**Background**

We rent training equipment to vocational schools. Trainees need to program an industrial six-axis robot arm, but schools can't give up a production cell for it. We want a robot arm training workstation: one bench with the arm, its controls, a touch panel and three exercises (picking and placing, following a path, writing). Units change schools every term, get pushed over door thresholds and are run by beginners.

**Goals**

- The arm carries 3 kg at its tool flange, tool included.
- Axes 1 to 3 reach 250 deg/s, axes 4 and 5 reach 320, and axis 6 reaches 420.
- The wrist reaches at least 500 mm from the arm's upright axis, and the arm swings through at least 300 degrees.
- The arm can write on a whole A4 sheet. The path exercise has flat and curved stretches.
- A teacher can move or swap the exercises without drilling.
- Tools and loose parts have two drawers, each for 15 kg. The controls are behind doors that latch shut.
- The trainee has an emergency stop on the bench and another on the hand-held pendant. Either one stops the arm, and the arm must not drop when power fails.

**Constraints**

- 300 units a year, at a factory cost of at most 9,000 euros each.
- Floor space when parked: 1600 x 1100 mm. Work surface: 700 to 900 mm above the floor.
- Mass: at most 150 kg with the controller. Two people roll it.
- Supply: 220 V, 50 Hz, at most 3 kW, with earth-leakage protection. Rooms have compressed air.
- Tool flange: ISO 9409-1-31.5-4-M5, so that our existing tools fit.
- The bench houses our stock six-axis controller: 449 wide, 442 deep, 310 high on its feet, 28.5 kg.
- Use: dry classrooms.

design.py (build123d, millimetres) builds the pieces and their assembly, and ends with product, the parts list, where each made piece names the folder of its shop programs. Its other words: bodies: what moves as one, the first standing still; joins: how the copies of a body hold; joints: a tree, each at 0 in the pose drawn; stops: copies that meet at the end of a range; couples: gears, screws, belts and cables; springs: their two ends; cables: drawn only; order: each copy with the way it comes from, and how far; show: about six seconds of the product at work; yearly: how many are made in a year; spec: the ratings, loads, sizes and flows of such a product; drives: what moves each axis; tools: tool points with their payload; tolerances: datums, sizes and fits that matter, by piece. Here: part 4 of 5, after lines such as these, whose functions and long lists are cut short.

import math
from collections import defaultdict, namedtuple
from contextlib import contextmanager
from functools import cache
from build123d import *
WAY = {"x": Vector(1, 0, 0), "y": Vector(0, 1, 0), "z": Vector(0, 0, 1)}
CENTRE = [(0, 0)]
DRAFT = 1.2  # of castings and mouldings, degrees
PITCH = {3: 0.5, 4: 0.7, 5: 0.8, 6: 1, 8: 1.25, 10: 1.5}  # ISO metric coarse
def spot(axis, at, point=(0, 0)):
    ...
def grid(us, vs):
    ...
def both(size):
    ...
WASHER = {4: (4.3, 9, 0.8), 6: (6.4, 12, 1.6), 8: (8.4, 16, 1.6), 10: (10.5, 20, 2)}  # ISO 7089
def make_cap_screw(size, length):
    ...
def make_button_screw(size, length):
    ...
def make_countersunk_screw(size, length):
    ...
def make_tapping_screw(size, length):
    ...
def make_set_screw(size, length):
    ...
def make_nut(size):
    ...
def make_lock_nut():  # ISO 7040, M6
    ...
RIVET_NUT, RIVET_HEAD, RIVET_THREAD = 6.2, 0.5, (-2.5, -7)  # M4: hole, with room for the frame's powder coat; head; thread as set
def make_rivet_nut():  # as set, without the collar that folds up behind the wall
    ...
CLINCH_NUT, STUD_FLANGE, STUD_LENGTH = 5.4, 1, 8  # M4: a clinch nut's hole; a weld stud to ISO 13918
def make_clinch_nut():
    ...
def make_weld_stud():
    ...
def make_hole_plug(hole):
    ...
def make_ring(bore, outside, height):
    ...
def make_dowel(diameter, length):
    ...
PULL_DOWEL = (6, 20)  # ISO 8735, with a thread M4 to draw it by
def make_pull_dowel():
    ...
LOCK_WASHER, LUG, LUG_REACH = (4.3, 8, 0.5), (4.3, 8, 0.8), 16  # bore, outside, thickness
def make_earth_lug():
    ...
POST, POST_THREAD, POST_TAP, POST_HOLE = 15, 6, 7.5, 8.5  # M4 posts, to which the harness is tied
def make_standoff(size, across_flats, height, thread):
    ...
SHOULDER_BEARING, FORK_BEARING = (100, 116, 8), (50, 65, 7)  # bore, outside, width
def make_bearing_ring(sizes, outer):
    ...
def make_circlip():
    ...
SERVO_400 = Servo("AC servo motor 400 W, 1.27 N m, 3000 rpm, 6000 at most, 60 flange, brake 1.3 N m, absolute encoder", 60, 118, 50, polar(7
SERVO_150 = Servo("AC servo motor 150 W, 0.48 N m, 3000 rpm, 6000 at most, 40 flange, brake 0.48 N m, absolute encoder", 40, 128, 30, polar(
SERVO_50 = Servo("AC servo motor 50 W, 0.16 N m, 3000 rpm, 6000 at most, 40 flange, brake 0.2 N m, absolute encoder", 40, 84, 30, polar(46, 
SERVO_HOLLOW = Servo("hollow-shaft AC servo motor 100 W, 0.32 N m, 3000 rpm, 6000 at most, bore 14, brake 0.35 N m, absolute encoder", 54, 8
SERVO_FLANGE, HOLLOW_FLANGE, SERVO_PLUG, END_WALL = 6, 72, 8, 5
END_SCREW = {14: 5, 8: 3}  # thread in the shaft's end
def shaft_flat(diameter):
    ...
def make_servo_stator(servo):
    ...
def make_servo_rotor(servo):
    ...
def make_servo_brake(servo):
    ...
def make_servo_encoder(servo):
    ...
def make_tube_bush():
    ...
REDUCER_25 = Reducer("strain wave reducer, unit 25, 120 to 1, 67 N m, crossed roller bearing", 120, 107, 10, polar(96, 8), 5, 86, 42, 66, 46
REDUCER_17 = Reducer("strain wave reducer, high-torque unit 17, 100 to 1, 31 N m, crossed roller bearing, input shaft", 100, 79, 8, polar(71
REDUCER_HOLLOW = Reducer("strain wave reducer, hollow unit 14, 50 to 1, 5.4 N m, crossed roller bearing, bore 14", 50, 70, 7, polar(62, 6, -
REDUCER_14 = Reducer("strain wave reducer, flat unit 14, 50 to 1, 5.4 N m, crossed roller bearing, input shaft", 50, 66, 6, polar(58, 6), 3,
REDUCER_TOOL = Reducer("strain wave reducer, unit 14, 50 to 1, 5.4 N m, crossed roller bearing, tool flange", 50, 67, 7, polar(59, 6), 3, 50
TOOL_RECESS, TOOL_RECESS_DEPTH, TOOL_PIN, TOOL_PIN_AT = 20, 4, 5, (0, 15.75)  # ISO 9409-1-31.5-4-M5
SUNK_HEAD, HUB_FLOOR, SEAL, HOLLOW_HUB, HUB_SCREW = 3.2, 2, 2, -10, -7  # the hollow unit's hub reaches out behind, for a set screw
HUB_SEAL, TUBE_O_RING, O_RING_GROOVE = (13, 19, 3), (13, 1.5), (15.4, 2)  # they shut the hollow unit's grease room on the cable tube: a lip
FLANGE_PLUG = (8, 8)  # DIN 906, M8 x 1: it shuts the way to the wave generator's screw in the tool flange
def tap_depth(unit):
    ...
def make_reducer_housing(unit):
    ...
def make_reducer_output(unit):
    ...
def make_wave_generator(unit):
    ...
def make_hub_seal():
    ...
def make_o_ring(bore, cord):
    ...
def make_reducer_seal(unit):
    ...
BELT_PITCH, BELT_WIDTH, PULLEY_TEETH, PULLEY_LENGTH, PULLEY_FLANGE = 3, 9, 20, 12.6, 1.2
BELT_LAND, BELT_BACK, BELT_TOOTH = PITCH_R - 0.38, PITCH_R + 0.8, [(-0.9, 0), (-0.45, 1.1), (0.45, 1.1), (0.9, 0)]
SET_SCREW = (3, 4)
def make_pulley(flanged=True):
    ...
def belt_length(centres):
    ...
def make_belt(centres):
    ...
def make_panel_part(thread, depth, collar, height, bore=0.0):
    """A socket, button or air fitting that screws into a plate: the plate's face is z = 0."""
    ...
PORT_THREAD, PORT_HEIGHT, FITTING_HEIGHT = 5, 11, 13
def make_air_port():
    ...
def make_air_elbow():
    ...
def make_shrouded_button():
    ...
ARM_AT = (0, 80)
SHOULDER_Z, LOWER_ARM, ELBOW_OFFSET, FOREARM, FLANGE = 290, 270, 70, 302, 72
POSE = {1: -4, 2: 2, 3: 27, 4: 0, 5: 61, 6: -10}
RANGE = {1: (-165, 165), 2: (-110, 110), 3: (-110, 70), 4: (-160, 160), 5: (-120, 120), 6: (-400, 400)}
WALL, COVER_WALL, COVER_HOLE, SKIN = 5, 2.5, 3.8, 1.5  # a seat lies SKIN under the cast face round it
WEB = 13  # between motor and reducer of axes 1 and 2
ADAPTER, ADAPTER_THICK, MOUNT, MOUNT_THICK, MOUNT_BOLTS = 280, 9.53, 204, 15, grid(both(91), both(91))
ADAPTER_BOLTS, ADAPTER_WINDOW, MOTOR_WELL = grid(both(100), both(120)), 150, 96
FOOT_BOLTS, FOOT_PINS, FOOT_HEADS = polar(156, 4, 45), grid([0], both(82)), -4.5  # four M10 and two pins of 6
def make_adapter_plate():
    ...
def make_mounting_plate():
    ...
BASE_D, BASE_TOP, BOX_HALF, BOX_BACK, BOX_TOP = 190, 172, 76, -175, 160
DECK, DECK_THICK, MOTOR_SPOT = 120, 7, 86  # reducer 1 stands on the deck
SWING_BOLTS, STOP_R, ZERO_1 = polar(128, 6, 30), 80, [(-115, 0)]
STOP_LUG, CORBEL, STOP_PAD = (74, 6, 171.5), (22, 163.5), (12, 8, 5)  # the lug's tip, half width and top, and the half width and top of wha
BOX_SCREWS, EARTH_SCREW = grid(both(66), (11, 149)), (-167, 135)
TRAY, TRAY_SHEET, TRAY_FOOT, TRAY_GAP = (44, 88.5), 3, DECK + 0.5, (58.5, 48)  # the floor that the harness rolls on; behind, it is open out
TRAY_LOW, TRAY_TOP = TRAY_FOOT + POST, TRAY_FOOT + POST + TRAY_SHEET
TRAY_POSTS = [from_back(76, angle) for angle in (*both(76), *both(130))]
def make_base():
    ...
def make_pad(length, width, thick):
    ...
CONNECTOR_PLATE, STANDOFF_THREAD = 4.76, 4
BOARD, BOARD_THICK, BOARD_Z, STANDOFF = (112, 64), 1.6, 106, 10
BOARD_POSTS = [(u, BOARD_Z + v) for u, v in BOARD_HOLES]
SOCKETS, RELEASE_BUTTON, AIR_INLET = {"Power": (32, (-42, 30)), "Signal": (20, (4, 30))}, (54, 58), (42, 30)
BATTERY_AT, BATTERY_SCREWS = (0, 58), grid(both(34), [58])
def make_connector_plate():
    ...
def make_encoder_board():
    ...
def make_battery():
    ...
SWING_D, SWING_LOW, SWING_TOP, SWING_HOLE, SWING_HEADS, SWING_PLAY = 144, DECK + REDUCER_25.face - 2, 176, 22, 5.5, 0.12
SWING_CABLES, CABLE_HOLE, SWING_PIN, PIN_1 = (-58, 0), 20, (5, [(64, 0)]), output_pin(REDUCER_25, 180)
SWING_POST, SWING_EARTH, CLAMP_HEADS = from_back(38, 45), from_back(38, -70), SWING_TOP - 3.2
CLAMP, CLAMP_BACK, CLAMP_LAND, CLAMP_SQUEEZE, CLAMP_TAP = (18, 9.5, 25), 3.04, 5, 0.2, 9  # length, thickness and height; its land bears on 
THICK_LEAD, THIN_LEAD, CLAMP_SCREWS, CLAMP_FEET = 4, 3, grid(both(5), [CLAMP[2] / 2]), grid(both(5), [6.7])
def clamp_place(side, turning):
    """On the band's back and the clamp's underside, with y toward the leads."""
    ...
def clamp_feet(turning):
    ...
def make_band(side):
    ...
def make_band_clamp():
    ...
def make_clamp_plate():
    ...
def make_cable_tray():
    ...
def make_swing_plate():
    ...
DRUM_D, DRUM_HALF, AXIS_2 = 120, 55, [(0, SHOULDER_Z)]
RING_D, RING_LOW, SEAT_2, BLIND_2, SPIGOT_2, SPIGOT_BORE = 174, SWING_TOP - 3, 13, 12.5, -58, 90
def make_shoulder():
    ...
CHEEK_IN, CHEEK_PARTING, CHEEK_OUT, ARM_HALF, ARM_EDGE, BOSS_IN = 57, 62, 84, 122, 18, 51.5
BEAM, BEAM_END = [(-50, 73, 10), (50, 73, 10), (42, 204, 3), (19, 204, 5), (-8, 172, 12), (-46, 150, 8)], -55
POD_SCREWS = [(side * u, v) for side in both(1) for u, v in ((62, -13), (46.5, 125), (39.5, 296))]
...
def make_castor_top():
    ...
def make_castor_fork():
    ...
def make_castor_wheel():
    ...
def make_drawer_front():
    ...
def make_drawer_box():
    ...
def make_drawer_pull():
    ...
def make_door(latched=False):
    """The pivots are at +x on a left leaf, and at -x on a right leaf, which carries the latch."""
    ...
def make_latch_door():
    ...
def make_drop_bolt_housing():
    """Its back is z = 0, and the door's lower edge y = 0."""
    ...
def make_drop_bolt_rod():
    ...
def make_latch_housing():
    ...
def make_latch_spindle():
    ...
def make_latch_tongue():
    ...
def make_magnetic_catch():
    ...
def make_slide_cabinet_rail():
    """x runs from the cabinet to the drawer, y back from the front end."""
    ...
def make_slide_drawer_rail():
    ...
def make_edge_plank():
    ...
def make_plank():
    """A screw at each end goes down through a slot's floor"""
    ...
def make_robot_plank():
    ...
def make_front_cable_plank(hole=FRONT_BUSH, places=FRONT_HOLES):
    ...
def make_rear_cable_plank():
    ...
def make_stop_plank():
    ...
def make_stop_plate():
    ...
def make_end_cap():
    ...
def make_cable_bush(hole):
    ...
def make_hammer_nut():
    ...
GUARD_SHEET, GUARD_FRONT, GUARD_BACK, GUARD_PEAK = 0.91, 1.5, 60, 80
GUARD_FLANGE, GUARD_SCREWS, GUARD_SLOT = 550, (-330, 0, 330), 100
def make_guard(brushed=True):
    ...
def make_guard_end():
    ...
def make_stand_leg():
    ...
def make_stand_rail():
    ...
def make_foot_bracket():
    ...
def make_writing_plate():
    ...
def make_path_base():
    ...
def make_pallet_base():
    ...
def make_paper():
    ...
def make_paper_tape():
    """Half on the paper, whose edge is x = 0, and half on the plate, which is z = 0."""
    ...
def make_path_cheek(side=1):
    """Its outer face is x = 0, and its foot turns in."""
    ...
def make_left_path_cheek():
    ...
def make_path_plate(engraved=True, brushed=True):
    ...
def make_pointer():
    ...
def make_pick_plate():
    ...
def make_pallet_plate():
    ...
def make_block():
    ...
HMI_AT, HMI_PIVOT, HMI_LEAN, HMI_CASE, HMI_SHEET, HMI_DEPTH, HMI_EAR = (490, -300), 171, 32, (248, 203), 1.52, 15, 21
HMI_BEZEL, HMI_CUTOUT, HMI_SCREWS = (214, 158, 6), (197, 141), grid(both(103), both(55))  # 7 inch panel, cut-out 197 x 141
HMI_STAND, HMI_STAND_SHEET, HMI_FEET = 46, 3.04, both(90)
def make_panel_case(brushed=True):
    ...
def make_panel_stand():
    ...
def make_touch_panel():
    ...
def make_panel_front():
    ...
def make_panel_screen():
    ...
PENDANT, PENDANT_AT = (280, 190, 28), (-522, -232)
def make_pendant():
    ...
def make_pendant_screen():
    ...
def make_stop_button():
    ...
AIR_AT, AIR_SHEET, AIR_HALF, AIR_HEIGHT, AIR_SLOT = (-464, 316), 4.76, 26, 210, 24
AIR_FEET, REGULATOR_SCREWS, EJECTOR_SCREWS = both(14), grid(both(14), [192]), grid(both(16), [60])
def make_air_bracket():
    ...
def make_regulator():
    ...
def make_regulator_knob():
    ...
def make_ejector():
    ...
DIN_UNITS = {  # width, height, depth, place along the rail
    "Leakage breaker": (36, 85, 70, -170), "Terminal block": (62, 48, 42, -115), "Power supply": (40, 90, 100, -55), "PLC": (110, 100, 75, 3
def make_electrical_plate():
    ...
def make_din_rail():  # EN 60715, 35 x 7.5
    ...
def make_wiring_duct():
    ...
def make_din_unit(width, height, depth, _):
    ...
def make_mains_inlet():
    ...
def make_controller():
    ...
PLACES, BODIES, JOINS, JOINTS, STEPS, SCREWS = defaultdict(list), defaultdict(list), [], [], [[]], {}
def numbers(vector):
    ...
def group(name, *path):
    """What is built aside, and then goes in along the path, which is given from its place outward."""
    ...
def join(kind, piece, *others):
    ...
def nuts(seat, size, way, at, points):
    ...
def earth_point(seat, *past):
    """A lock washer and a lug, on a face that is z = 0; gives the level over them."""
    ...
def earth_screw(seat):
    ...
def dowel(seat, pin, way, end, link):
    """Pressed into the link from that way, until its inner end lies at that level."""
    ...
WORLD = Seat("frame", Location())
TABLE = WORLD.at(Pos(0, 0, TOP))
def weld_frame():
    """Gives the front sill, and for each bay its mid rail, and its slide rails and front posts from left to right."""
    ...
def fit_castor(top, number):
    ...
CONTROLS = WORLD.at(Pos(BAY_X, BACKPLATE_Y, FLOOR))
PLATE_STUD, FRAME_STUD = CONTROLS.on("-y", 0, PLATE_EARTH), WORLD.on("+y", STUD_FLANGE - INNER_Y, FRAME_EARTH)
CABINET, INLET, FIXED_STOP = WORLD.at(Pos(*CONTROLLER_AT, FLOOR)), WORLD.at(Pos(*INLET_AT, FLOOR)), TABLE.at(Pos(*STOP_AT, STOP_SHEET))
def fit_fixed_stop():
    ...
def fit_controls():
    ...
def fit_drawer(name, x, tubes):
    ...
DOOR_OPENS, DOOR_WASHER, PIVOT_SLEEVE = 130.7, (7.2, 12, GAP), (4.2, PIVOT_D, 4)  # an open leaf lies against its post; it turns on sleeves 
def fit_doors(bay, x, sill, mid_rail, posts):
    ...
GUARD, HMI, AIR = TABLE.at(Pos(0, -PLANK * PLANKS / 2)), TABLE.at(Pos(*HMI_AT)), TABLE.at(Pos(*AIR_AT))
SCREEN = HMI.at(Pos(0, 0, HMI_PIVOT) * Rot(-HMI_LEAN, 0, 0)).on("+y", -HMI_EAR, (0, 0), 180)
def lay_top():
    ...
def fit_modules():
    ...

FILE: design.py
def fit_fittings():
    with group("guard", WORLD.way("+z", 20)):
        guard = GUARD.put("Guard")
        for x, way in ((-FRAME_X, "-x"), (FRAME_X - GUARD_SHEET, "+x")):
            join("weld", GUARD.at(Pos(x, 0)).put("Guard end", way, 10), guard)
    GUARD.screws("Button", 6, 8, "+z", GUARD_SHEET, grid(GUARD_SCREWS, [GUARD_SLOT]))

    HMI.put("Panel stand", "+z", 20)
    HMI.screws("Cap", 6, 10, "+z", HMI_STAND_SHEET, grid(HMI_FEET, [0]))
    with group("touch panel", SCREEN.way("-z", 80)):
        SCREEN.put("Panel case")
        panel, *bonded = SCREEN.step([SCREEN.copy(piece) for piece in ("Touch panel", "Panel front", "Panel screen")], "-z", 45)
        join("glue", panel, *bonded)  # as it is sold
        SCREEN.screws("Button", 3, 6, "+z", HMI_SHEET, HMI_SCREWS)
    for way, side in zip(("-x", "+x"), both(1)):  # the case's tilt can be set on these two screws, and is drawn fixed
        SCREEN.screws("Button", 6, 16, way, side * (HMI_CASE[0] / 2 + HMI_STAND_SHEET), [(0, HMI_EAR)])
        nut = SCREEN.on("-x" if side > 0 else "+x", side * (HMI_CASE[0] / 2 - HMI_SHEET), (0, HMI_EAR))
        STEPS[-1].append({"put": [nut.copy("Lock nut M6")], "path": [nut.way("+z", 13), SCREEN.way("+z", 60)]})

    fit_fixed_stop()
    pendant = TABLE.at(Pos(*PENDANT_AT))
    case = pendant.step([pendant.copy(piece) for piece in ("Pendant", "Pendant screen", "Stop button")], "+z", 20)[0]
    join("rests", case, "Stop plank-1", "Plank-1", "Front cable plank-1", "Plank-2")

    AIR.put("Air bracket", "+z", 20)
    AIR.screws("Cap", 6, 12, "+z", AIR_SHEET, grid(AIR_FEET, [AIR_SLOT]))
    AIR.put("Ejector", "+y", 20)
    AIR.screws("Button", 4, 12, "-y", 0, EJECTOR_SCREWS)
    join("press", *AIR.step([AIR.copy("Regulator"), AIR.copy("Regulator knob")], "+z", 260))  # the knob turns when pulled up, and is drawn pushed down and locked
    AIR.screws("Button", 4, 12, "+y", AIR_SHEET, REGULATOR_SCREWS)


def axis(number, seat, body, way):
    turn = Rot(*WAY[way[1]] * POSE[number])
    return seat.joint(f"axis {number}", body, way, range=[limit - POSE[number] for limit in RANGE[number]]).at(turn)


FOOT = TABLE.at(Pos(*ARM_AT) * Rot(0, 0, -90))
BASE = FOOT.at(Pos(0, 0, ADAPTER_THICK + MOUNT_THICK))
SHOULDER = axis(1, BASE, "shoulder", "+z")
LOWER = axis(2, SHOULDER.at(Pos(0, 0, SHOULDER_Z)), "lower arm", "+y")
ELBOW = axis(3, LOWER.at(Pos(0, 0, LOWER_ARM)), "elbow", "+y")
FORE = axis(4, ELBOW.at(Pos(FOREARM, 0, ELBOW_OFFSET)), "forearm", "+x")
TILT = axis(5, FORE, "tilt", "+y")
HAND = axis(6, TILT, "flange", "+x")
EARTHS = {"base": BASE.on("-y", BOX_HALF - WALL, EARTH_SCREW), "shoulder": SHOULDER.on("+z", SWING_TOP, SWING_EARTH, 160), "lower arm": LOWER.on("-y", -CHEEK_FLOOR, CHEEK_EARTH, -90),
          "elbow": ELBOW.on("-y", HEADS_3 - SKIN, (0, 0), 150), "forearm": FORE.on("-y", FORK_FLOOR, FORK_EARTH, 180), "tilt": TILT.on("-x", TILT_END, TILT_EARTH, -90)}
PORT_ELBOW, INLET_FITTING = FORE.on("-z", PORT_SEAT + PORT_SHEET - PORT_THREAD, AIR_PORT, 180), BASE.on("+x", BOX_BACK - CONNECTOR_PLATE + PORT_THREAD, AIR_INLET)
MOTORS = {"400 W": SERVO_400, "150 W": SERVO_150, "Hollow": SERVO_HOLLOW, "50 W": SERVO_50}
REDUCERS = {"Size 25": REDUCER_25, "Size 17": REDUCER_17, "Hollow": REDUCER_HOLLOW, "Size 14": REDUCER_14, "Tool": REDUCER_TOOL}
DRIVES, COUPLES, MOTOR_SEATS = {}, [], {}


def fit_motor(number, kind, seat, *path, length, spin=0):
    """A servo on its flange; its plugs may be spun round the shaft."""
    servo, case, rotor = MOTORS[kind], seat.at(Rot(0, 0, spin)), seat.joint(f"motor {number}", f"rotor {number}")
    names = [case.copy(f"{kind} motor stator"), rotor.copy(f"{kind} motor rotor"), case.copy(f"{kind} motor brake"), case.copy(f"{kind} motor encoder")]
    STEPS[-1].append({"put": names, "path": list(path) or [seat.way("-z", servo.reach + 100)]})
    for point in servo.bolts:
        y = (ELBOW.place.inverse() * case.place * Pos(*point)).position.Y  # the hollow motor's screws come down between it and the elbow's walls
        past = [ELBOW.way("+y", math.copysign(HOLLOW_FLANGE / 2 - 2, y) - y), ELBOW.way("+z", 110)] * bool(servo.bore)
        case.locked("Cap", servo.screw, length, "-z", -SERVO_FLANGE, [point], *past)
    DRIVES[number], MOTOR_SEATS[number] = names[:2], (case, servo)
    return rotor


def fit_reducer(number, kind, seat, link, way, length, sense=1, belted=False, spin=0, stop=False):
    """A strain wave unit, from that way; its output is carried by the next link, and sense is its z against the axis."""
    unit = REDUCERS[kind]
    shaft = seat.joint(f"reducer {number}", f"reducer {number} input") if belted else seat.at(body=f"rotor {number}")
    shaft, output = shaft.at(Rot(0, 0, spin)), seat.at(Rot(0, 0, sense * POSE[number]), link.body)
    names = [seat.copy(f"{kind} reducer housing"), output.copy(f"{kind} reducer output"), shaft.copy(f"{kind} wave generator"), seat.copy(f"{kind} reducer seal")]
    if unit is REDUCER_HOLLOW:
        names.append(shaft.at(Pos(0, 0, unit.shaft_end + HUB_FLOOR)).copy("Hub seal"))
    seat.step(names, way, 60)
    seat.locked("Cap", unit.screw, length, way, 0 if belted else unit.thick - SUNK_HEAD * (unit is REDUCER_TOOL), unit.bolts[2 * stop:])
    if stop:  # its first two screws hold a padded block, which a screw's head on the next link meets 2.5 degrees past the range
        stand = seat.at(Pos(0, 0, unit.thick))
        with group(f"stop {number}", seat.way(way, 40)):
            tooth = stand.put("Stop block")
            for face, side in zip(("-y", "+y"), both(1)):
                join("glue", stand.put_all("Tooth pad", face, side * STOP_TOOTH[0], [(sum(STOP_BLOCK[:2]) / 2, STOP_TOOTH[1] - TOOTH_PAD[1] / 2)], 10)[0], tooth)
        stand.locked("Cap", unit.screw, 30, way, STOP_BODY, unit.bolts[:2])
    if unit is REDUCER_HOLLOW:
        shaft.locked("Set", *SET_SCREW, "+x", shaft_flat(unit.shaft) + SET_SCREW[1], [(0, HUB_SCREW)], ("+x", ELBOW_HALF))
        output.put_all("O-ring", "+z", unit.face - O_RING_GROOVE[1] + TUBE_O_RING[1] / 2, CENTRE, 10)
    elif not belted:
        shaft.locked("Cap", END_SCREW[unit.shaft], 10, "+z", unit.shaft_end + HUB_FLOOR)
    COUPLES.append({"follows": f"reducer {number}" if belted else f"motor {number}", "drive": f"axis {number}", "ratio": -sense * unit.ratio, "between": [names[2], names[1]], "unit": True})
    return shaft


def fit_belt_drive(number, kind, bed, shaft, centres, height):
    """A motor on its sliding plate, with pulleys and belt at that height; the bed's x runs toward the reducer's shaft."""
    def pulley(piece, seat, way):
        name = seat.put(piece, way, 30)
        seat.locked("Set", *SET_SCREW, "+x", shaft_flat(SERVO_50.shaft) + SET_SCREW[1], [(0, PULLEY_LENGTH / 2)])
        return name

    with group(f"motor {number}", bed.way("+z", MOTORS[kind].length + 20)):
        bed.put("Motor plate")
        rotor = fit_motor(number, kind, bed.at(Rot(0, 0, 180)), length=12)
        driver = pulley("Pulley", rotor.at(Pos(0, 0, height)), "+z")
    bed.locked("Cap", 4, 14, "+z", SLIDE_THICK, SLIDE_SLOTS)
    with group(f"tensioner {number}", bed.way("+z", 30)):
        bed.put("Tension block")
        bed.locked("Set", 4, 16, "+x", SLIDE_PLATE[0] + 16, [(0, JACK_Z)])
    bed.locked("Cap", 3, 14, "+z", JACK_HEIGHT, JACK_SCREWS)
    driven = pulley("Plain pulley", shaft.at(Pos(0, 0, -REDUCER_17.back - 1 - PULLEY_LENGTH)), "-z")
    belt = bed.at(Pos(0, 0, height + PULLEY_LENGTH / 2)).copy(f"Belt {belt_length(centres)}")
    STEPS[-1].append({"put": [belt], "in_place": "wound"})  # with the motor slid in, it is hooked round the flanged pulley and pushed sideways onto the plain one
    COUPLES.append({"follows": f"motor {number}", "drive": f"reducer {number}", "between": [driver, driven], "belt": belt})


def fit_bearing(piece, seat, outer, way="+z"):
    """Its outer ring slides in its seat: the reducer across the joint locates the link."""
    return seat.step([seat.copy(f"{piece} inner ring"), seat.at(body=outer.body).copy(f"{piece} outer ring")], way, 20)


BANDS, SPRINGS = {"Power band": -1, "Signal band": 1}, []


def fit_loop():
    """The bands are clamped to their leads on the bench, and go in on their floor."""
    with group("harness loop", BASE.way("+z", 50)):
        BASE.put_all("Cable tray", "+z", TRAY_LOW, CENTRE, 10)
        for piece, side in BANDS.items():
            ends = BASE.at(clamp_place(side, False)), SHOULDER.at(clamp_place(side, True))
            with group(piece.lower(), BASE.way("+z", 30)):
                band = BASE.put(piece)
                for end in ends:
                    end.put("Band clamp", "+y", 5)
                    end.put("Clamp plate", "-y", 5)
                    end.locked("Countersunk", 3, 10, "-y", -CLAMP_BACK, CLAMP_SCREWS)
            SPRINGS.append({"copy": band, **{key: [end.body, end.point(0, 0, CLAMP[2] / 2)] for key, end in zip(("from", "to"), ends)}})
        BASE.locked("Countersunk", 3, 10, "-z", TRAY_LOW, clamp_feet(False))
    BASE.locked("Countersunk", 4, 10, "+z", TRAY_TOP, TRAY_POSTS)


def fit_base():
    base = BASE.put("Base")
    for way, side in zip(("-y", "+y"), both(1)):  # the shoulder's stop screw meets these 2.4 degrees past the range
        join("glue", BASE.on(way, side * STOP_LUG[1], (-STOP_LUG[0] - 1 - STOP_PAD[0] / 2, STOP_LUG[2] - STOP_PAD[1] / 2 + 0.2)).put("Stop pad", "+z", 10), base)
    fit_motor(1, "400 W", BASE.on("+z", DECK - WEB, (0, 0), 180), length=14)
    fit_reducer(1, "Size 25", BASE.on("+z", DECK, (0, 0), 180), SHOULDER, "+z", 20)
    BASE.put_all("Tie post", "+z", TRAY_FOOT, TRAY_POSTS, 60)
    fit_loop()
    with group("swing plate", BASE.way("+z", 50)):
        plate = SHOULDER.put("Swing plate")
        dowel(SHOULDER, PIN_1, "-z", SWING_TOP - 4, plate)
        dowel(SHOULDER, SWING_PIN, "+z", SWING_TOP - 6, plate)
        SHOULDER.put_all("Tie post", "+z", SWING_TOP, [SWING_POST], 10)
        earth_screw(EARTHS["shoulder"])
    join("press", SHOULDER.put_all("Grease plug", "+z", SWING_TOP, CENTRE, 10)[0], plate)
    SHOULDER.locked("Cap", 6, 20, "+z", SWING_TOP, REDUCER_25.taps)
    SHOULDER.locked("Cap", 3, 16, "+z", CLAMP_HEADS, clamp_feet(True))
    BASE.screws("Button", 4, 12, "+y", BOX_HALF, [EARTH_SCREW])
    EARTHS["base"].at(Pos(0, 0, earth_point(EARTHS["base"]))).put("Nut M4", "+z", 8)
    with group("connector plate", BASE.way("-x", 40)):
        BASE.put("Connector plate")
        BASE.put_all("Standoff", "+x", BOX_BACK, BOARD_POSTS, 10)
        BASE.on("+x", BOX_BACK + STANDOFF, (0, BOARD_Z)).put("Encoder board", "+z", 10)
        BASE.screws("Button", 3, 6, "+x", BOX_BACK + STANDOFF + BOARD_THICK, BOARD_POSTS)
        BASE.put_all("Battery", "+x", BOX_BACK, [BATTERY_AT], 10)
        BASE.screws("Button", 3, 6, "+x", BOX_BACK + 2, BATTERY_SCREWS)
        for piece, point in (("Brake release button", RELEASE_BUTTON), ("Air port", AIR_INLET)):
            BASE.put_all(piece, "-x", BOX_BACK - CONNECTOR_PLATE, [point], 25)
        INLET_FITTING.put("Air fitting", "+z", 10)
        for kind, (_, point) in SOCKETS.items():
            BASE.put_all(f"{kind} socket", "-x", BOX_BACK - CONNECTOR_PLATE, [point], 25)
            BASE.put_all(f"{kind} socket nut", "+x", BOX_BACK, [point], 15)
    BASE.screws("Button", 4, 12, "-x", BOX_BACK - CONNECTOR_PLATE, BOX_SCREWS)


def fit_shoulder():
    with group("shoulder", BASE.way("+z", 30)):
        shoulder = SHOULDER.put("Shoulder")
        SHOULDER.locked("Cap", 8, 16, "-z", RING_LOW, [(STOP_R, 0)])
        fit_motor(2, "400 W", SHOULDER.on("+y", SEAT_2 - WEB, AXIS_2[0], 90), length=14, spin=-90)
        fit_reducer(2, "Size 25", SHOULDER.on("+y", SEAT_2, AXIS_2[0], 90), LOWER, "+z", 20)
        join("glue", fit_bearing("Shoulder bearing", SHOULDER.on("-y", SPIGOT_2, AXIS_2[0]), LOWER)[0], shoulder)
    SHOULDER.locked("Cap", 5, 16, "-z", SWING_LOW + SWING_HEADS, SWING_BOLTS)


def fit_lower_arm():
    with group("lower arm", LOWER.way("+y", 130)):
        arm = LOWER.put("Lower arm")
        dowel(LOWER, PIN_2, "-y", SEAT_3, arm)
        join("glue", LOWER.at(Pos(0, 0, BEAM[3][1]) * Rot(DRAFT, 0, 0)).put("Elbow damper", "+z", 10), arm)
        join("glue", LOWER.at(beam_slope()).put("Back damper", "+z", 10), arm)
        for turn in (0, 180):
            join("glue", LOWER.at(Pos(0, 0, BEAM[0][1]) * Rot(-DRAFT, 0, turn)).put("Shoulder damper", "-z", 10), arm)
        shaft = fit_reducer(3, "Size 17", LOWER.on("-y", SEAT_3 + REDUCER_17.thick, AXIS_3[0]), ELBOW, "-z", 16, sense=-1, belted=True)
        fit_belt_drive(3, "150 W", LOWER.on("+y", SEAT_3, (0, MOTOR_3), -90), shaft, LOWER_ARM - MOTOR_3, 13)
    LOWER.locked("Cap", 6, 16, "+y", SEAT_3, REDUCER_25.taps)
    with group("elbow", LOWER.way("-y", 130)):
        housing = ELBOW.put("Elbow housing")
        dowel(ELBOW, PIN_3, "+y", OUTPUT_3 - 4, housing)
        motor = ELBOW.on("+x", SEAT_4 - WEB_4, AXIS_4[0], 180)
        fit_motor(4, "Hollow", motor, ELBOW.way("-x", SERVO_HOLLOW.reach + 6), ELBOW.way("+z", 110), length=14, spin=SPIN_4 - 180)
        join("press", motor.put_all("Tube bush", "-z", -SERVO_HOLLOW.length, CENTRE, 10)[0], "Hollow motor encoder-1")
        fit_reducer(4, "Hollow", ELBOW.on("+x", SEAT_4, AXIS_4[0]), FORE, "+z", 14, spin=180, stop=True)
        ELBOW.at(SEAM).put_all("Tie post", "+z", 0, [ELBOW_POST], 10)
        join("glue", fit_bearing("Fork bearing", ELBOW.on("-y", SPIGOT_3), LOWER)[0], housing)
    ELBOW.locked("Cap", 5, 14, "-y", HEADS_3, REDUCER_17.taps)
    earth_screw(EARTHS["elbow"])
    support = LOWER.put("Support plate", "-y", 70)  # its two bearings line it up within the screws' play; it is tightened so, and only then reamed and dowelled
    LOWER.locked("Cap", 5, 20, "-y", -SEAT_3, BEAM_SCREWS)
    for pin in LOWER.put_all("Pull dowel", "-y", BEAM_END + PULL_DOWEL[1] / 2, BEAM_PINS, 25):
        join("press", pin, arm, support)
    LOWER.put_all("Tie post", "-y", -CHEEK_FLOOR, CHEEK_POSTS, 30)
    earth_screw(EARTHS["lower arm"])
    for piece, (_, point) in ARM_PLUGS.items():
        LOWER.put_all(piece, "-y", -CHEEK_FLOOR, [point], 30)
    LOWER.screws("Button", 3, 6, "-y", -CHEEK_FLOOR - 2, ARM_PLUG_SCREWS)


def fit_wrist():
    with group("forearm", FORE.way("+x", TUBE_LENGTH)):
        arm = FORE.put("Forearm")
        join("glue", FORE.on("-x", TUBE_SEAT).put("Cable tube", "+z", 20), arm)  # the bush in motor 4 centres it while the glue sets
        dowel(FORE, PIN_4, "-x", OUTPUT_4 + 4, arm)
        FORE.locked("Cap", 5, 10, "-x", COLLAR, [STOP_4])
    FORE.locked("Cap", 3, 14, "+x", HEADS_4, REDUCER_HOLLOW.taps)
    join("press", FORE.put_all("Root plug", "+x", FORK_ROOT, CENTRE, 10)[0], arm)
    with group("tilt housing", FORE.way("+x", 120)):
        dowel(TILT, PIN_5, "+y", OUTPUT_5 - 4, TILT.put("Tilt housing"))
    shaft = fit_reducer(5, "Size 14", FORE.on("-y", SEAT_5 + REDUCER_14.thick), TILT, "-z", 12, sense=-1, belted=True, spin=180 / PULLEY_TEETH)
    TILT.locked("Cap", 3, 10, "-y", HEADS_5, REDUCER_14.taps)
    fit_belt_drive(5, "50 W", FORE.on("+y", SEAT_5, (MOTOR_5, 0)), shaft, -MOTOR_5, 11)
    with group("air port", FORE.way("+z", 25)):
        FORE.put_all("Port plate", "+z", PORT_SEAT, CENTRE, 10)
        FORE.put_all("Air port", "+z", PORT_SEAT + PORT_SHEET, [AIR_PORT], 15)
        PORT_ELBOW.put("Air elbow", "+z", 10)
    FORE.screws("Countersunk", 3, 10, "+z", PORT_SEAT + PORT_SHEET, PORT_SCREWS)
    ring = TILT.put("Connecting ring", "-y", 30)
    join("press", fit_bearing("Fork bearing", TILT.on("-y", BEARING_5), FORE)[0], ring)
    join("snap", TILT.on("-y", BEARING_5 - FORK_BEARING[2]).put("Circlip", "+z", 15), ring)
    TILT.put_all("Wrist dog", "-y", RING_END, CENTRE, 10)
    TILT.locked("Cap", 3, 25, "-y", RING_END - DOG_SHEET, RING_SCREWS)  # they end inside the wall, clear of the leads behind it
    FORE.put_all("Wrist spacer", "-y", FORK_FLOOR, WRIST_STOP_SCREWS, 15)
    stop = FORE.on("-y", FORK_FLOOR - WRIST_SPACER[2])
    with group("stop 5", stop.way("+z", 20)):
        plate = stop.put("Wrist stop")
        for side, way in zip(both(1), ("+y", "-y")):
            pad = stop.at(Rot(0, 0, side * WRIST_STOP_AT)).put_all("Wrist pad", way, side * (DOG_TOOTH[1] + WRIST_PAD[2]), [(DOG_TOOTH[0] - WRIST_PAD[0] / 2, WRIST_SHEET / 2)], 10)
            join("glue", pad[0], plate)
    stop.locked("Cap", 4, 16, "+z", WRIST_SHEET, WRIST_STOP_SCREWS)
    FORE.put_all("Tie post", "-y", FORK_FLOOR, [FORK_POST], 20)
    earth_screw(EARTHS["forearm"])
    fit_motor(6, "50 W", TILT.on("+x", SEAT_6), length=12, spin=90)
    STEPS[-1].append({"put": [join("tie", TILT.at(Pos(TIE_X, 0)).copy("Cable tie"), "50 W motor brake-2")], "in_place": "tied"})
    earth_screw(EARTHS["tilt"])
    fit_reducer(6, "Tool", TILT.on("+x", NOSE), HAND, "+z", 10)
    HAND.put_all("Flange plug", "+x", FLANGE - TOOL_RECESS_DEPTH, CENTRE, 15)


def fit_covers():
    for seat in (LOWER, LOWER.at(Rot(0, 0, 180))):
        seat.put("Lower arm cover", "+y", 50)
        seat.screws("Cap", 3, 8, "+y", CHEEK_OUT + COVER_WALL, POD_SCREWS)
    TILT.on("-x", TILT_SEAM, (0, 0), -90).put("Tilt cover", "+z", 30)
    for way, side in zip(("-y", "+y"), both(1)):
        TILT.screws("Countersunk", 3, 6, way, side * (tilt_cover_face() + 0.08), TILT_SCREWS, (way, 30))
    for seat in (FORE, FORE.at(Rot(180, 0, 0))):
        seat.put("Forearm cover", "+y", 30)
        seat.screws("Cap", 3, 8, "+y", FORK_HALF + COVER_WALL, FORK_SCREWS)
    ELBOW.at(SEAM).put("Elbow hood", "+z", 100)
    for way, side in zip(("-y", "+y"), both(1)):
        for point in HOOD_SCREWS:
            ELBOW.screws("Button", 3, 8, way, side * skirt_face(-under_seam(point).Z), [point])


def fit_tool():
    with group("tool", HAND.way("+x", 20)):
        bracket = HAND.put("Tool bracket")
        join("press", HAND.put_all("Dowel 5x12", "-x", FLANGE + 6.5, [TOOL_PIN_AT], 15)[0], bracket)
        HAND.put_all("Air fitting", "-z", TOOL_LEG[0], [(TOOL_AIR, 0)], 10)
        HAND.put_all("Blanking plug", "+z", TOOL_LEG[1], [(TOOL_AIR, 0)], 10)
        cup = HAND.on("+x", TOOL_END, (0, CUP_Z))
        cup.step([cup.copy(piece) for piece in ("Cup buffer", "Cup rod", "Suction cup")], "+z", 15)
    HAND.locked("Cap", 5, 16, "+x", TOOL_PLATE, REDUCER_TOOL.taps)

def fit_arm():
    FOOT.put("Adapter plate", "+z", 20)
    FOOT.locked("Countersunk", 10, 90, "+z", ADAPTER_THICK, ADAPTER_BOLTS)
    nuts(WORLD, 10, "-z", LINTEL, ARM_BOLTS)
    with group("arm", WORLD.way("+z", 60)):
        fit_base()
        fit_shoulder()
        fit_lower_arm()
        fit_wrist()
        fit_covers()
        fit_tool()
        with group("mounting plate", WORLD.way("-z", 20)):
            plate = BASE.put("Mounting plate")
            for pin in BASE.put_all("Dowel 6x20", "+z", -10, FOOT_PINS, 15):
                join("press", pin, plate)
        BASE.locked("Cap", 10, 20, "-z", FOOT_HEADS, FOOT_BOLTS)
    BASE.put_all("Washer M8", "+z", 0, MOUNT_BOLTS, 20)
    BASE.locked("Cap", 8, 25, "+z", WASHER[8][2], MOUNT_BOLTS)


front_sill, bays = weld_frame()  # it is coated before anything is fitted
for castor, castor_place in enumerate(PLACES["Castor plate"], 1):
    fit_castor(WORLD.at(castor_place), castor)
fit_controls()
for bay, bay_x, (bay_rail, slide_rails, bay_posts) in zip(("left", "right"), both(BAY_X), bays):
    fit_doors(bay, bay_x, front_sill, bay_rail, bay_posts)
    fit_drawer(f"{bay} drawer", bay_x, slide_rails)
lay_top()
fit_arm()
fit_modules()
fit_fittings()
WORLD.put_all("Rear panel", "+y", FRAME_Y, grid(both(BAY_X), [PANEL_Z]), 20)
WORLD.put_all("Tapping screw 4.2x9.5", "+y", FRAME_Y + PANEL_SHEET, grid(REAR_SCREWS, (LOW_RAILS, TOP_RAILS)), 15)


def copies(name, piece):
    return [place * piece for place in PLACES[name]]


if __name__ == "__main__":
    assembly = Compound(children=[
        *copies("Corner post", make_corner_post()),  # Corner post
        *copies("Cross rail", make_cross_rail()),  # Cross rail
        *copies("Top side rail", make_top_side_rail()),  # Top side rail
        *copies("Slide rail", make_slide_rail()),  # Slide rail
        *copies("Side panel", make_side_panel()),  # Side panel
        *copies("Front sill", make_front_sill()),  # Front sill
        *copies("Centre post", make_centre_post()),  # Centre post
        *copies("Front top rail", make_front_top_rail()),  # Front top rail
        *copies("Rear sill", make_rear_sill()),  # Rear sill
        *copies("Rear top rail", make_rear_top_rail()),  # Rear top rail
        *copies("Floor rail", make_floor_rail()),  # Floor rail
        *copies("Floor", make_floor()),  # Floor
        *copies("Weld stud", make_weld_stud()),  # Weld stud
        *copies("Entry panel", make_entry_panel()),  # Entry panel
        *copies("Robot bearer", make_robot_bearer()),  # Robot bearer
        *copies("Bolt sleeve", make_bolt_sleeve()),  # Bolt sleeve
        *copies("Mid rail", make_mid_rail()),  # Mid rail
        *copies("Castor plate", make_castor_plate()),  # Castor plate
        *copies("Castor top", make_castor_top()),  # Castor top
        *copies("Castor fork", make_castor_fork()),  # Castor fork
        *copies("Castor wheel", make_castor_wheel()),  # Castor wheel
        *copies("Washer M6", make_ring(*WASHER[6])),  # Washer M6
        *copies("Lock washer", make_ring(*LOCK_WASHER)),  # Lock washer
        *copies("Earth lug", make_earth_lug()),  # Earth lug
        *copies("Nut M4", make_nut(4)),  # Nut M4
        *copies("Electrical plate", make_electrical_plate()),  # Electrical plate
        *copies("Clinch nut", make_clinch_nut()),  # Clinch nut
        *copies("DIN rail", make_din_rail()),  # DIN rail
        *copies("Leakage breaker", make_din_unit(*DIN_UNITS["Leakage breaker"])),  # Leakage breaker
        *copies("Terminal block", make_din_unit(*DIN_UNITS["Terminal block"])),  # Terminal block
        *copies("Power supply", make_din_unit(*DIN_UNITS["Power supply"])),  # Power supply
        *copies("PLC", make_din_unit(*DIN_UNITS["PLC"])),  # PLC
        *copies("Ethernet switch", make_din_unit(*DIN_UNITS["Ethernet switch"])),  # Ethernet switch
        *copies("Wiring duct", make_wiring_duct()),  # Wiring duct
        *copies("Mains inlet", make_mains_inlet()),  # Mains inlet
        *copies("Entry grommet", make_entry_grommet()),  # Entry grommet
        *copies("Emergency stop body", make_emergency_stop_body()),  # Emergency stop body
        *copies("Emergency stop head", make_emergency_stop_head()),  # Emergency stop head
        *copies("Emergency stop nut", make_emergency_stop_nut()),  # Emergency stop nut
        *copies("Emergency stop contacts", make_emergency_stop_contacts()),  # Emergency stop contacts
        *copies("Robot controller", make_controller()),  # Robot controller
        *copies("Nut M6", make_nut(6)),  # Nut M6
        *copies("Rivet nut", make_rivet_nut()),  # Rivet nut
        *copies("Magnetic catch", make_magnetic_catch()),  # Magnetic catch
        *copies("Door washer", make_ring(*DOOR_WASHER)),  # Door washer
        *copies("Latch door", make_latch_door()),  # Latch door
        *copies("Latch housing", make_latch_housing()),  # Latch housing
        *copies("Latch spindle", make_latch_spindle()),  # Latch spindle
        *copies("Latch tongue", make_latch_tongue()),  # Latch tongue
        *copies("Pivot sleeve", make_ring(*PIVOT_SLEEVE)),  # Pivot sleeve
        *copies("Door", make_door()),  # Door
        *copies("Drop bolt housing", make_drop_bolt_housing()),  # Drop bolt housing
        *copies("Drop bolt rod", make_drop_bolt_rod()),  # Drop bolt rod
        *copies("Washer M4", make_ring(*WASHER[4])),  # Washer M4
        *copies("Slide cabinet rail", make_slide_cabinet_rail()),  # Slide cabinet rail
        *copies("Slide drawer rail", make_slide_drawer_rail()),  # Slide drawer rail
        *copies("Drawer front", make_drawer_front()),  # Drawer front
        *copies("Drawer box", make_drawer_box()),  # Drawer box
        *copies("Drawer pull", make_drawer_pull()),  # Drawer pull
        *copies("Pen", make_pen()),  # Pen
        *copies("Edge plank", make_edge_plank()),  # Edge plank
        *copies("Plank", make_plank()),  # Plank
        *copies("Stop plank", make_stop_plank()),  # Stop plank
        *copies("Hammer nut", make_hammer_nut()),  # Hammer nut
        *copies("End cap", make_end_cap()),  # End cap
        *copies("Front cable plank", make_front_cable_plank()),  # Front cable plank
        *copies("Cable bush 25", make_cable_bush(FRONT_BUSH)),  # Cable bush 25
        *copies("Robot plank", make_robot_plank()),  # Robot plank
        *copies("Rear cable plank", make_rear_cable_plank()),  # Rear cable plank
        *copies("Cable bush 45", make_cable_bush(REAR_BUSH)),  # Cable bush 45
        *copies("Adapter plate", make_adapter_plate()),  # Adapter plate
        *copies("Base", make_base()),  # Base
        *copies("Stop pad", make_pad(*STOP_PAD)),  # Stop pad
        *copies("400 W motor stator", make_servo_stator(SERVO_400)),  # 400 W motor stator
        *copies("400 W motor rotor", make_servo_rotor(SERVO_400)),  # 400 W motor rotor
        *copies("400 W motor brake", make_servo_brake(SERVO_400)),  # 400 W motor brake
        *copies("400 W motor encoder", make_servo_encoder(SERVO_400)),  # 400 W motor encoder
        *copies("Size 25 reducer housing", make_reducer_housing(REDUCER_25)),  # Size 25 reducer housing
        *copies("Size 25 reducer output", make_reducer_output(REDUCER_25)),  # Size 25 reducer output
        *copies("Size 25 wave generator", make_wave_generator(REDUCER_25)),  # Size 25 wave generator
        *copies("Size 25 reducer seal", make_reducer_seal(REDUCER_25)),  # Size 25 reducer seal
        *copies("Tie post", make_standoff(4, 7, POST, POST_THREAD)),  # Tie post
        *copies("Cable tray", make_cable_tray()),  # Cable tray
        *copies("Power band", make_band(-1)),  # Power band
        *copies("Signal band", make_band(1)),  # Signal band
        *copies("Band clamp", make_band_clamp()),  # Band clamp
        *copies("Clamp plate", make_clamp_plate()),  # Clamp plate
        *copies("Swing plate", make_swing_plate()),  # Swing plate
        *copies("Grease plug", make_hole_plug(SWING_HOLE)),  # Grease plug
        *copies("Connector plate", make_connector_plate()),  # Connector plate
        *copies("Standoff", make_standoff(3, 5.5, STANDOFF, STANDOFF_THREAD)),  # Standoff
        *copies("Encoder board", make_encoder_board()),  # Encoder board
        *copies("Battery", make_battery()),  # Battery
        *copies("Brake release button", make_shrouded_button()),  # Brake release button
        *copies("Air port", make_air_port()),  # Air port
        *copies("Air elbow", make_air_elbow()),  # Air elbow
        *copies("Port plate", make_port_plate()),  # Port plate
        *copies("Power socket", make_panel_part(32, 14, 38, 20, 26)),  # Power socket
        *copies("Power socket nut", make_nut(32)),  # Power socket nut
        *copies("Signal socket", make_panel_part(20, 14, 26, 20, 16)),  # Signal socket
        *copies("Signal socket nut", make_nut(20)),  # Signal socket nut
        *copies("Shoulder", make_shoulder()),  # Shoulder
        *copies("Shoulder bearing inner ring", make_bearing_ring(SHOULDER_BEARING, outer=False)),  # Shoulder bearing inner ring
        *copies("Shoulder bearing outer ring", make_bearing_ring(SHOULDER_BEARING, outer=True)),  # Shoulder bearing outer ring
        *copies("Lower arm", make_lower_arm()),  # Lower arm
        *copies("Dowel 6x20", make_dowel(6, 20)),  # Dowel 6x20
        *copies("Elbow damper", make_elbow_damper()),  # Elbow damper
        *copies("Back damper", make_back_damper()),  # Back damper
        *copies("Shoulder damper", make_shoulder_damper()),  # Shoulder damper
        *copies("Size 17 reducer housing", make_reducer_housing(REDUCER_17)),  # Size 17 reducer housing
        *copies("Size 17 reducer output", make_reducer_output(REDUCER_17)),  # Size 17 reducer output
        *copies("Size 17 wave generator", make_wave_generator(REDUCER_17)),  # Size 17 wave generator
        *copies("Size 17 reducer seal", make_reducer_seal(REDUCER_17)),  # Size 17 reducer seal
        *copies("Motor plate", make_motor_plate()),  # Motor plate
        *copies("150 W motor stator", make_servo_stator(SERVO_150)),  # 150 W motor stator
        *copies("150 W motor rotor", make_servo_rotor(SERVO_150)),  # 150 W motor rotor
        *copies("150 W motor brake", make_servo_brake(SERVO_150)),  # 150 W motor brake
        *copies("150 W motor encoder", make_servo_encoder(SERVO_150)),  # 150 W motor encoder
        *copies("Pulley", make_pulley()),  # Pulley
        *copies("Plain pulley", make_pulley(flanged=False)),  # Plain pulley
        *copies("Tension block", make_tension_block()),  # Tension block
        *copies("Belt 360", make_belt(LOWER_ARM - MOTOR_3)),  # Belt 360
        *copies("Elbow housing", make_elbow_housing()),  # Elbow housing
        *copies("Dowel 3x8", make_dowel(3, 8)),  # Dowel 3x8
        *copies("Hollow motor stator", make_servo_stator(SERVO_HOLLOW)),  # Hollow motor stator
        *copies("Hollow motor rotor", make_servo_rotor(SERVO_HOLLOW)),  # Hollow motor rotor
        *copies("Hollow motor brake", make_servo_brake(SERVO_HOLLOW)),  # Hollow motor brake
        *copies("Hollow motor encoder", make_servo_encoder(SERVO_HOLLOW)),  # Hollow motor encoder
        *copies("Tube bush", make_tube_bush()),  # Tube bush
        *copies("Hollow reducer housing", make_reducer_housing(REDUCER_HOLLOW)),  # Hollow reducer housing
        *copies("Hollow reducer output", make_reducer_output(REDUCER_HOLLOW)),  # Hollow reducer output
        *copies("Hollow wave generator", make_wave_generator(REDUCER_HOLLOW)),  # Hollow wave generator
        *copies("Hollow reducer seal", make_reducer_seal(REDUCER_HOLLOW)),  # Hollow reducer seal
        *copies("Hub seal", make_hub_seal()),  # Hub seal
        *copies("O-ring", make_o_ring(*TUBE_O_RING)),  # O-ring
        *copies("Stop block", make_stop_block()),  # Stop block
        *copies("Tooth pad", make_pad(*TOOTH_PAD)),  # Tooth pad
        *copies("Fork bearing inner ring", make_bearing_ring(FORK_BEARING, outer=False)),  # Fork bearing inner ring
        *copies("Fork bearing outer ring", make_bearing_ring(FORK_BEARING, outer=True)),  # Fork bearing outer ring
        *copies("Support plate", make_support_plate()),  # Support plate
        *copies("Pull dowel", make_pull_dowel()),  # Pull dowel
        *copies("Power plug", make_arm_plug(*ARM_PLUGS["Power plug"])),  # Power plug
        *copies("Signal plug", make_arm_plug(*ARM_PLUGS["Signal plug"])),  # Signal plug
        *copies("Forearm", make_forearm()),  # Forearm
        *copies("Cable tube", make_cable_tube()),  # Cable tube
        *copies("Root plug", make_hole_plug(ROOT_HOLE)),  # Root plug
        *copies("Tilt housing", make_tilt_housing()),  # Tilt housing
        *copies("Size 14 reducer housing", make_reducer_housing(REDUCER_14)),  # Size 14 reducer housing
        *copies("Size 14 reducer output", make_reducer_output(REDUCER_14)),  # Size 14 reducer output
        *copies("Size 14 wave generator", make_wave_generator(REDUCER_14)),  # Size 14 wave generator
        *copies("Size 14 reducer seal", make_reducer_seal(REDUCER_14)),  # Size 14 reducer seal
        *copies("50 W motor stator", make_servo_stator(SERVO_50)),  # 50 W motor stator
        *copies("50 W motor rotor", make_servo_rotor(SERVO_50)),  # 50 W motor rotor
        *copies("50 W motor brake", make_servo_brake(SERVO_50)),  # 50 W motor brake
        *copies("50 W motor encoder", make_servo_encoder(SERVO_50)),  # 50 W motor encoder
        *copies("Belt 285", make_belt(-MOTOR_5)),  # Belt 285
        *copies("Connecting ring", make_connecting_ring()),  # Connecting ring
        *copies("Circlip", make_circlip()),  # Circlip
        *copies("Wrist dog", make_wrist_dog()),  # Wrist dog
        *copies("Wrist spacer", make_ring(*WRIST_SPACER)),  # Wrist spacer
        *copies("Wrist stop", make_wrist_stop()),  # Wrist stop
        *copies("Wrist pad", make_pad(*WRIST_PAD)),  # Wrist pad
        *copies("Cable tie", make_cable_tie()),  # Cable tie
        *copies("Tool reducer housing", make_reducer_housing(REDUCER_TOOL)),  # Tool reducer housing
        *copies("Tool reducer output", make_reducer_output(REDUCER_TOOL)),  # Tool reducer output
        *copies("Tool wave generator", make_wave_generator(REDUCER_TOOL)),  # Tool wave generator
        *copies("Tool reducer seal", make_reducer_seal(REDUCER_TOOL)),  # Tool reducer seal
        *copies("Flange plug", make_set_screw(*FLANGE_PLUG)),  # Flange plug
        *copies("Lower arm cover", make_lower_arm_cover()),  # Lower arm cover
        *copies("Tilt cover", make_tilt_cover()),  # Tilt cover
        *copies("Forearm cover", make_forearm_cover()),  # Forearm cover
        *copies("Elbow hood", make_elbow_hood()),  # Elbow hood
        *copies("Tool bracket", make_tool_bracket()),  # Tool bracket
        *copies("Dowel 5x12", make_dowel(5, 12)),  # Dowel 5x12
        *copies("Air fitting", make_panel_part(5, 4, 9, FITTING_HEIGHT, 4)),  # Air fitting
        *copies("Blanking plug", make_panel_part(5, 4, 8, 2.5)),  # Blanking plug
        *copies("Cup buffer", make_cup_buffer()),  # Cup buffer
        *copies("Cup rod", make_cup_rod()),  # Cup rod
        *copies("Suction cup", make_suction_cup()),  # Suction cup
        *copies("Mounting plate", make_mounting_plate()),  # Mounting plate
        *copies("Washer M8", make_ring(*WASHER[8])),  # Washer M8
        *copies("Washer M10", make_ring(*WASHER[10])),  # Washer M10
        *copies("Nut M10", make_nut(10)),  # Nut M10
        *copies("Stand rail", make_stand_rail()),  # Stand rail
        *copies("Stand leg", make_stand_leg()),  # Stand leg
        *copies("Foot bracket", make_foot_bracket()),  # Foot bracket
        *copies("Writing plate", make_writing_plate()),  # Writing plate
        *copies("Paper", make_paper()),  # Paper
        *copies("Paper tape", make_paper_tape()),  # Paper tape
        *copies("Path base", make_path_base()),  # Path base
        *copies("Left path cheek", make_left_path_cheek()),  # Left path cheek
        *copies("Path cheek", make_path_cheek()),  # Path cheek
        *copies("Path plate", make_path_plate()),  # Path plate
        *copies("Pointer", make_pointer()),  # Pointer
        *copies("Pallet base", make_pallet_base()),  # Pallet base
        *copies("Pick plate", make_pick_plate()),  # Pick plate
        *copies("Pallet plate", make_pallet_plate()),  # Pallet plate
        *copies("Block", make_block()),  # Block
        *copies("Guard", make_guard()),  # Guard
        *copies("Guard end", make_guard_end()),  # Guard end
        *copies("Stop plate", make_stop_plate()),  # Stop plate
        *copies("Panel stand", make_panel_stand()),  # Panel stand
        *copies("Panel case", make_panel_case()),  # Panel case
        *copies("Touch panel", make_touch_panel()),  # Touch panel
        *copies("Panel front", make_panel_front()),  # Panel front
        *copies("Panel screen", make_panel_screen()),  # Panel screen
        *copies("Lock nut M6", make_lock_nut()),  # Lock nut M6
        *copies("Pendant", make_pendant()),  # Pendant
        *copies("Pendant screen", make_pendant_screen()),  # Pendant screen
        *copies("Stop button", make_stop_button()),  # Stop button
        *copies("Air bracket", make_air_bracket()),  # Air bracket
        *copies("Ejector", make_ejector()),  # Ejector
        *copies("Regulator", make_regulator()),  # Regulator
        *copies("Regulator knob", make_regulator_knob()),  # Regulator knob
        *copies("Rear panel", make_rear_panel()),  # Rear panel
        *copies("Tapping screw 4.2x9.5", make_tapping_screw(4.2, 9.5)),  # Tapping screw 4.2x9.5
        *copies("Button screw M3x6", make_button_screw(3, 6)),  # Button screw M3x6
        *copies("Button screw M3x8", make_button_screw(3, 8)),  # Button screw M3x8
        *copies("Button screw M3x8 with thread lock", make_button_screw(3, 8)),  # Button screw M3x8 with thread lock
        *copies("Button screw M4x6", make_button_screw(4, 6)),  # Button screw M4x6
        *copies("Button screw M4x10", make_button_screw(4, 10)),  # Button screw M4x10
        *copies("Button screw M4x12", make_button_screw(4, 12)),  # Button screw M4x12
        *copies("Button screw M4x12 with thread lock", make_button_screw(4, 12)),  # Button screw M4x12 with thread lock
        *copies("Button screw M5x8 with thread lock", make_button_screw(5, 8)),  # Button screw M5x8 with thread lock
        *copies("Button screw M6x8", make_button_screw(6, 8)),  # Button screw M6x8
        *copies("Button screw M6x16", make_button_screw(6, 16)),  # Button screw M6x16
        *copies("Cap screw M3x8", make_cap_screw(3, 8)),  # Cap screw M3x8
        *copies("Cap screw M3x10 with thread lock", make_cap_screw(3, 10)),  # Cap screw M3x10 with thread lock
        *copies("Cap screw M3x12 with thread lock", make_cap_screw(3, 12)),  # Cap screw M3x12 with thread lock
        *copies("Cap screw M3x14 with thread lock", make_cap_screw(3, 14)),  # Cap screw M3x14 with thread lock
        *copies("Cap screw M3x16 with thread lock", make_cap_screw(3, 16)),  # Cap screw M3x16 with thread lock
        *copies("Cap screw M3x25 with thread lock", make_cap_screw(3, 25)),  # Cap screw M3x25 with thread lock
        *copies("Cap screw M3x30 with thread lock", make_cap_screw(3, 30)),  # Cap screw M3x30 with thread lock
        *copies("Cap screw M4x12 with thread lock", make_cap_screw(4, 12)),  # Cap screw M4x12 with thread lock
        *copies("Cap screw M4x14 with thread lock", make_cap_screw(4, 14)),  # Cap screw M4x14 with thread lock
        *copies("Cap screw M4x16 with thread lock", make_cap_screw(4, 16)),  # Cap screw M4x16 with thread lock
        *copies("Cap screw M4x20", make_cap_screw(4, 20)),  # Cap screw M4x20
        *copies("Cap screw M5x10 with thread lock", make_cap_screw(5, 10)),  # Cap screw M5x10 with thread lock
        *copies("Cap screw M5x14 with thread lock", make_cap_screw(5, 14)),  # Cap screw M5x14 with thread lock
        *copies("Cap screw M5x16", make_cap_screw(5, 16)),  # Cap screw M5x16
        *copies("Cap screw M5x16 with thread lock", make_cap_screw(5, 16)),  # Cap screw M5x16 with thread lock
        *copies("Cap screw M5x20 with thread lock", make_cap_screw(5, 20)),  # Cap screw M5x20 with thread lock
        *copies("Cap screw M6x8", make_cap_screw(6, 8)),  # Cap screw M6x8
        *copies("Cap screw M6x10", make_cap_screw(6, 10)),  # Cap screw M6x10
        *copies("Cap screw M6x12", make_cap_screw(6, 12)),  # Cap screw M6x12
        *copies("Cap screw M6x16 with thread lock", make_cap_screw(6, 16)),  # Cap screw M6x16 with thread lock
        *copies("Cap screw M6x20 with thread lock", make_cap_screw(6, 20)),  # Cap screw M6x20 with thread lock
        *copies("Cap screw M6x35", make_cap_screw(6, 35)),  # Cap screw M6x35
        *copies("Cap screw M8x16 with thread lock", make_cap_screw(8, 16)),  # Cap screw M8x16 with thread lock
        *copies("Cap screw M8x25 with thread lock", make_cap_screw(8, 25)),  # Cap screw M8x25 with thread lock
        *copies("Cap screw M10x20 with thread lock", make_cap_screw(10, 20)),  # Cap screw M10x20 with thread lock
        *copies("Countersunk screw M3x6", make_countersunk_screw(3, 6)),  # Countersunk screw M3x6
        *copies("Countersunk screw M3x10", make_countersunk_screw(3, 10)),  # Countersunk screw M3x10
        *copies("Countersunk screw M3x10 with thread lock", make_countersunk_screw(3, 10)),  # Countersunk screw M3x10 with thread lock
        *copies("Countersunk screw M4x10 with thread lock", make_countersunk_screw(4, 10)),  # Countersunk screw M4x10 with thread lock
        *copies("Countersunk screw M5x16", make_countersunk_screw(5, 16)),  # Countersunk screw M5x16
        *copies("Countersunk screw M6x16", make_countersunk_screw(6, 16)),  # Countersunk screw M6x16
        *copies("Countersunk screw M10x90 with thread lock", make_countersunk_screw(10, 90)),  # Countersunk screw M10x90 with thread lock
        *copies("Set screw M3x4 with thread lock", make_set_screw(3, 4)),  # Set screw M3x4 with thread lock
        *copies("Set screw M4x16 with thread lock", make_set_screw(4, 16)),  # Set screw M4x16 with thread lock
    ])

# ---------------------------------------------------------------- the product
STEEL_TUBE, STEEL_SHEET, EXTRUDED, PLATE, CASTING = "mild steel S235", "steel DC01", "aluminium 6063-T6", "aluminium 6061-T6", "aluminium A356"
BLACK, OFF_WHITE, WHITE, YELLOW, SILVER, BLACK_ANODISED = "#141414 paint", "#e6e6e6 paint", "#fafafa paint", "#fbb917 paint", "aluminium", "black anodised aluminium"
MADE = {
    (STEEL_TUBE, BLACK): ["Corner post", "Centre post", "Front top rail", "Rear top rail", "Front sill", "Rear sill", "Mid rail", "Cross rail", "Floor rail", "Top side rail", "Robot bearer", "Bolt sleeve", "Slide rail", "Castor plate"],
    (STEEL_SHEET, BLACK): ["Side panel", "Entry panel", "Rear panel", "Floor"],
    (STEEL_SHEET, OFF_WHITE): ["Drawer front", "Drawer box", "Door", "Latch door", "Panel case", "Panel stand", "Air bracket"],
    (STEEL_SHEET, YELLOW): ["Guard", "Guard end", "Stop plate"],
    ("galvanised steel DX51D", "zinc steel"): ["Electrical plate"],
    (STEEL_SHEET, "zinc steel"): ["Wrist dog", "Wrist stop"],
    ("stainless steel 304", "stainless steel"): ["Cable tube"],
    (EXTRUDED, SILVER): ["Plank", "Edge plank", "Stop plank", "Robot plank", "Front cable plank", "Rear cable plank", "Stand leg", "Stand rail", "Foot bracket"],
    (PLATE, BLACK_ANODISED): ["Writing plate", "Path base", "Pallet base", "Mounting plate", "Port plate"],
    (PLATE, SILVER): ["Path cheek", "Left path cheek", "Pick plate", "Pallet plate", "Block", "Tool bracket", "Motor plate", "Tension block", "Swing plate", "Connecting ring", "Adapter plate", "Stop block", "Band clamp", "Pointer"],
    ("aluminium 5052-H32", SILVER): ["Path plate", "Clamp plate"],
    ("acetal (POM)", "white plastic"): ["Cable tray"],
    ("aluminium 5052-H32", WHITE): ["Connector plate"],
    (CASTING, WHITE): ["Base", "Shoulder", "Lower arm", "Support plate", "Elbow housing", "Forearm", "Tilt housing"],
    ("ABS", "#fafafa plastic"): ["Lower arm cover", "Forearm cover", "Elbow hood", "Tilt cover"],
    ("rubber NBR", "#55534c rubber"): ["Elbow damper", "Back damper"],
    ("rubber NBR", "white rubber"): ["Shoulder damper"],
    ("FR4", "green"): ["Encoder board"],
}


def bought(name, material, finish, grams, *threads):
    return {"bought": name, "material": material, "finish": finish, "grams": round(grams, 1), **({"threads": sum(threads, [])} if threads else {})}


def threads(size, axis, start, end, points=CENTRE, male=False, pitch=None):
    return [{"male": male, "d": size, "pitch": pitch or PITCH[size], "from": numbers(spot(axis, start, p)), "to": numbers(spot(axis, end, p))} for p in points]


def motor_pieces(kind, servo):
    end = [threads(END_SCREW[servo.shaft], "z", servo.reach, servo.reach - 12)] if not servo.bore else []
    return {f"{kind} motor stator": bought(servo.name, "steel", "black paint", 0.5 * servo.grams), f"{kind} motor rotor": bought(servo.name, "steel", "steel", 0.2 * servo.grams, *end),
            f"{kind} motor brake": bought(servo.name, "steel", "black paint", 0.24 * servo.grams), f"{kind} motor encoder": bought(servo.name, "plastic", "#a02020 plastic", 0.06 * servo.grams)}


def reducer_pieces(kind, unit):
    taps, finish = threads(unit.tap, "z", unit.face, unit.face - tap_depth(unit), unit.taps), "blackened steel" if unit is REDUCER_TOOL else "steel"
    taps += threads(FLANGE_PLUG[0], "z", unit.face - TOOL_RECESS_DEPTH, unit.deck, pitch=1) * (unit is REDUCER_TOOL)
    hub = [threads(SET_SCREW[0], "x", shaft_flat(unit.shaft), unit.shaft / 2 + 4, [(0, HUB_SCREW)])] * (unit is REDUCER_HOLLOW)
    return {f"{kind} reducer housing": bought(unit.name, "steel", finish, 0.58 * unit.grams), f"{kind} reducer output": bought(unit.name, "steel", "steel", 0.3 * unit.grams, taps),
            f"{kind} wave generator": bought(unit.name, "steel", "steel", 0.115 * unit.grams, *hub), f"{kind} reducer seal": bought(unit.name, "rubber NBR", "black rubber", 0.005 * unit.grams)}


CASTOR, SLIDE, LOCK = "swivel castor 80 with brake, plate 77 x 67, 80 kg", "ball bearing drawer slide 35 x 400", "flush cabinet lock with push button and cam"
DROP_BOLT = "drop bolt 6, throw 10, with friction spring"
TOUCH_PANEL, TEACH_PENDANT, CUP = "7 inch touch panel 24 V 6 W, Ethernet", "teach pendant 24 V 12 W with two-channel emergency stop and enabling switch", "suction cup 15 on a sprung buffer, M8"
FILTER, STOP_SWITCH = "filter regulator G1/4, 8 bar", "emergency stop button 22 mm, 40 mm head, twist release, 2 NC"
BOUGHT = {
    **{name: {"bought": size} for name, size in SCREWS.items()},
    **{f"Washer M{size}": {"bought": f"ISO7089 M{size}"} for size in WASHER}, **{f"Nut M{size}": {"bought": f"ISO4032 M{size}"} for size in (4, 6, 10)},
    "Lock nut M6": {"bought": "ISO7040 M6"}, "Clinch nut": {"bought": "CLINCH M4"},
    "Rivet nut": bought("blind rivet nut M4, reduced head, as set", "steel", "zinc steel", 1.1, threads(4, "z", *RIVET_THREAD)),
    "Weld stud": bought("weld stud M4 x 8, ISO 13918 PT, steel 4.8, copper plated", "mild steel S235", "copper plated steel", 0.7, threads(4, "z", 2, STUD_LENGTH, male=True)),
    "Tapping screw 4.2x9.5": {"bought": "TAPPING 4.2x9.5"},
    **{f"Dowel {size}": {"bought": f"ISO2338 {size}"} for size in ("3x8", "5x12", "6x20")},
    "Pull dowel": bought("dowel pin ISO 8735 6 x 20, hardened, with pulling thread M4", "steel", "steel", 3.6),
    **{name: piece for kind, servo in MOTORS.items() for name, piece in motor_pieces(kind, servo).items()},
    **{name: piece for kind, unit in REDUCERS.items() for name, piece in reducer_pieces(kind, unit).items()},
    "Hub seal": bought(REDUCER_HOLLOW.name, "rubber FKM", "black rubber", 0.6), "O-ring": {"bought": "ORING {:g}x{:g}".format(*TUBE_O_RING)},
    "Flange plug": bought("taper screw plug DIN906 M8x1, steel, hexagon socket 4, with sealant", "mild steel S235", "blackened steel", 2.5, threads(FLANGE_PLUG[0], "z", 0, -FLANGE_PLUG[1], male=True, pitch=1)),
    **{f"Shoulder bearing {ring} ring": bought("thin section ball bearing 100 x 116 x 8, sealed", "bearing steel 100Cr6", "steel", 65) for ring in ("inner", "outer")},
    **{f"Fork bearing {ring} ring": bought("ball bearing 6810-2RS, 50 x 65 x 7", "bearing steel 100Cr6", "steel", 26) for ring in ("inner", "outer")},
    **{f"Belt {belt_length(centres)}": bought(f"timing belt HTD {belt_length(centres)}-3M-9", "rubber CR", "black rubber", 8) for centres in (LOWER_ARM - MOTOR_3, -MOTOR_5)},
    **{name: bought(f"timing pulley HTD 3M, 20 teeth, 9 wide, {flanges}, D bore 8", "aluminium", SILVER, grams, threads(3, "x", shaft_flat(SERVO_50.shaft), BELT_LAND - 1.25, [(0, PULLEY_LENGTH / 2)]))
       for name, flanges, grams in (("Pulley", "two flanges", 8), ("Plain pulley", "no flanges", 7))},
    "Circlip": {**bought("external circlip DIN 471 50 x 2", "spring steel", "blackened steel", 10), "flexible": True},
    **{name: {**bought(f"spring steel strip 0.1 x 24, edges rounded, cut and punched to order, as {name.lower()}", "stainless spring steel 301", "stainless steel", 6), "flexible": True} for name in BANDS},
    "Cable tie": {**bought("cable tie 2.5 x 160, nylon, 80 N", "pa66", "natural white nylon", 0.45), "flexible": True},
    **{name: bought("self-adhesive polyurethane buffer {:g} x {:g} x {:g}, 90 Shore A".format(*sizes), "TPU", "#d9a441 plastic", math.prod(sizes) / 830) for name, sizes in (("Stop pad", STOP_PAD), ("Tooth pad", TOOTH_PAD), ("Wrist pad", WRIST_PAD))},
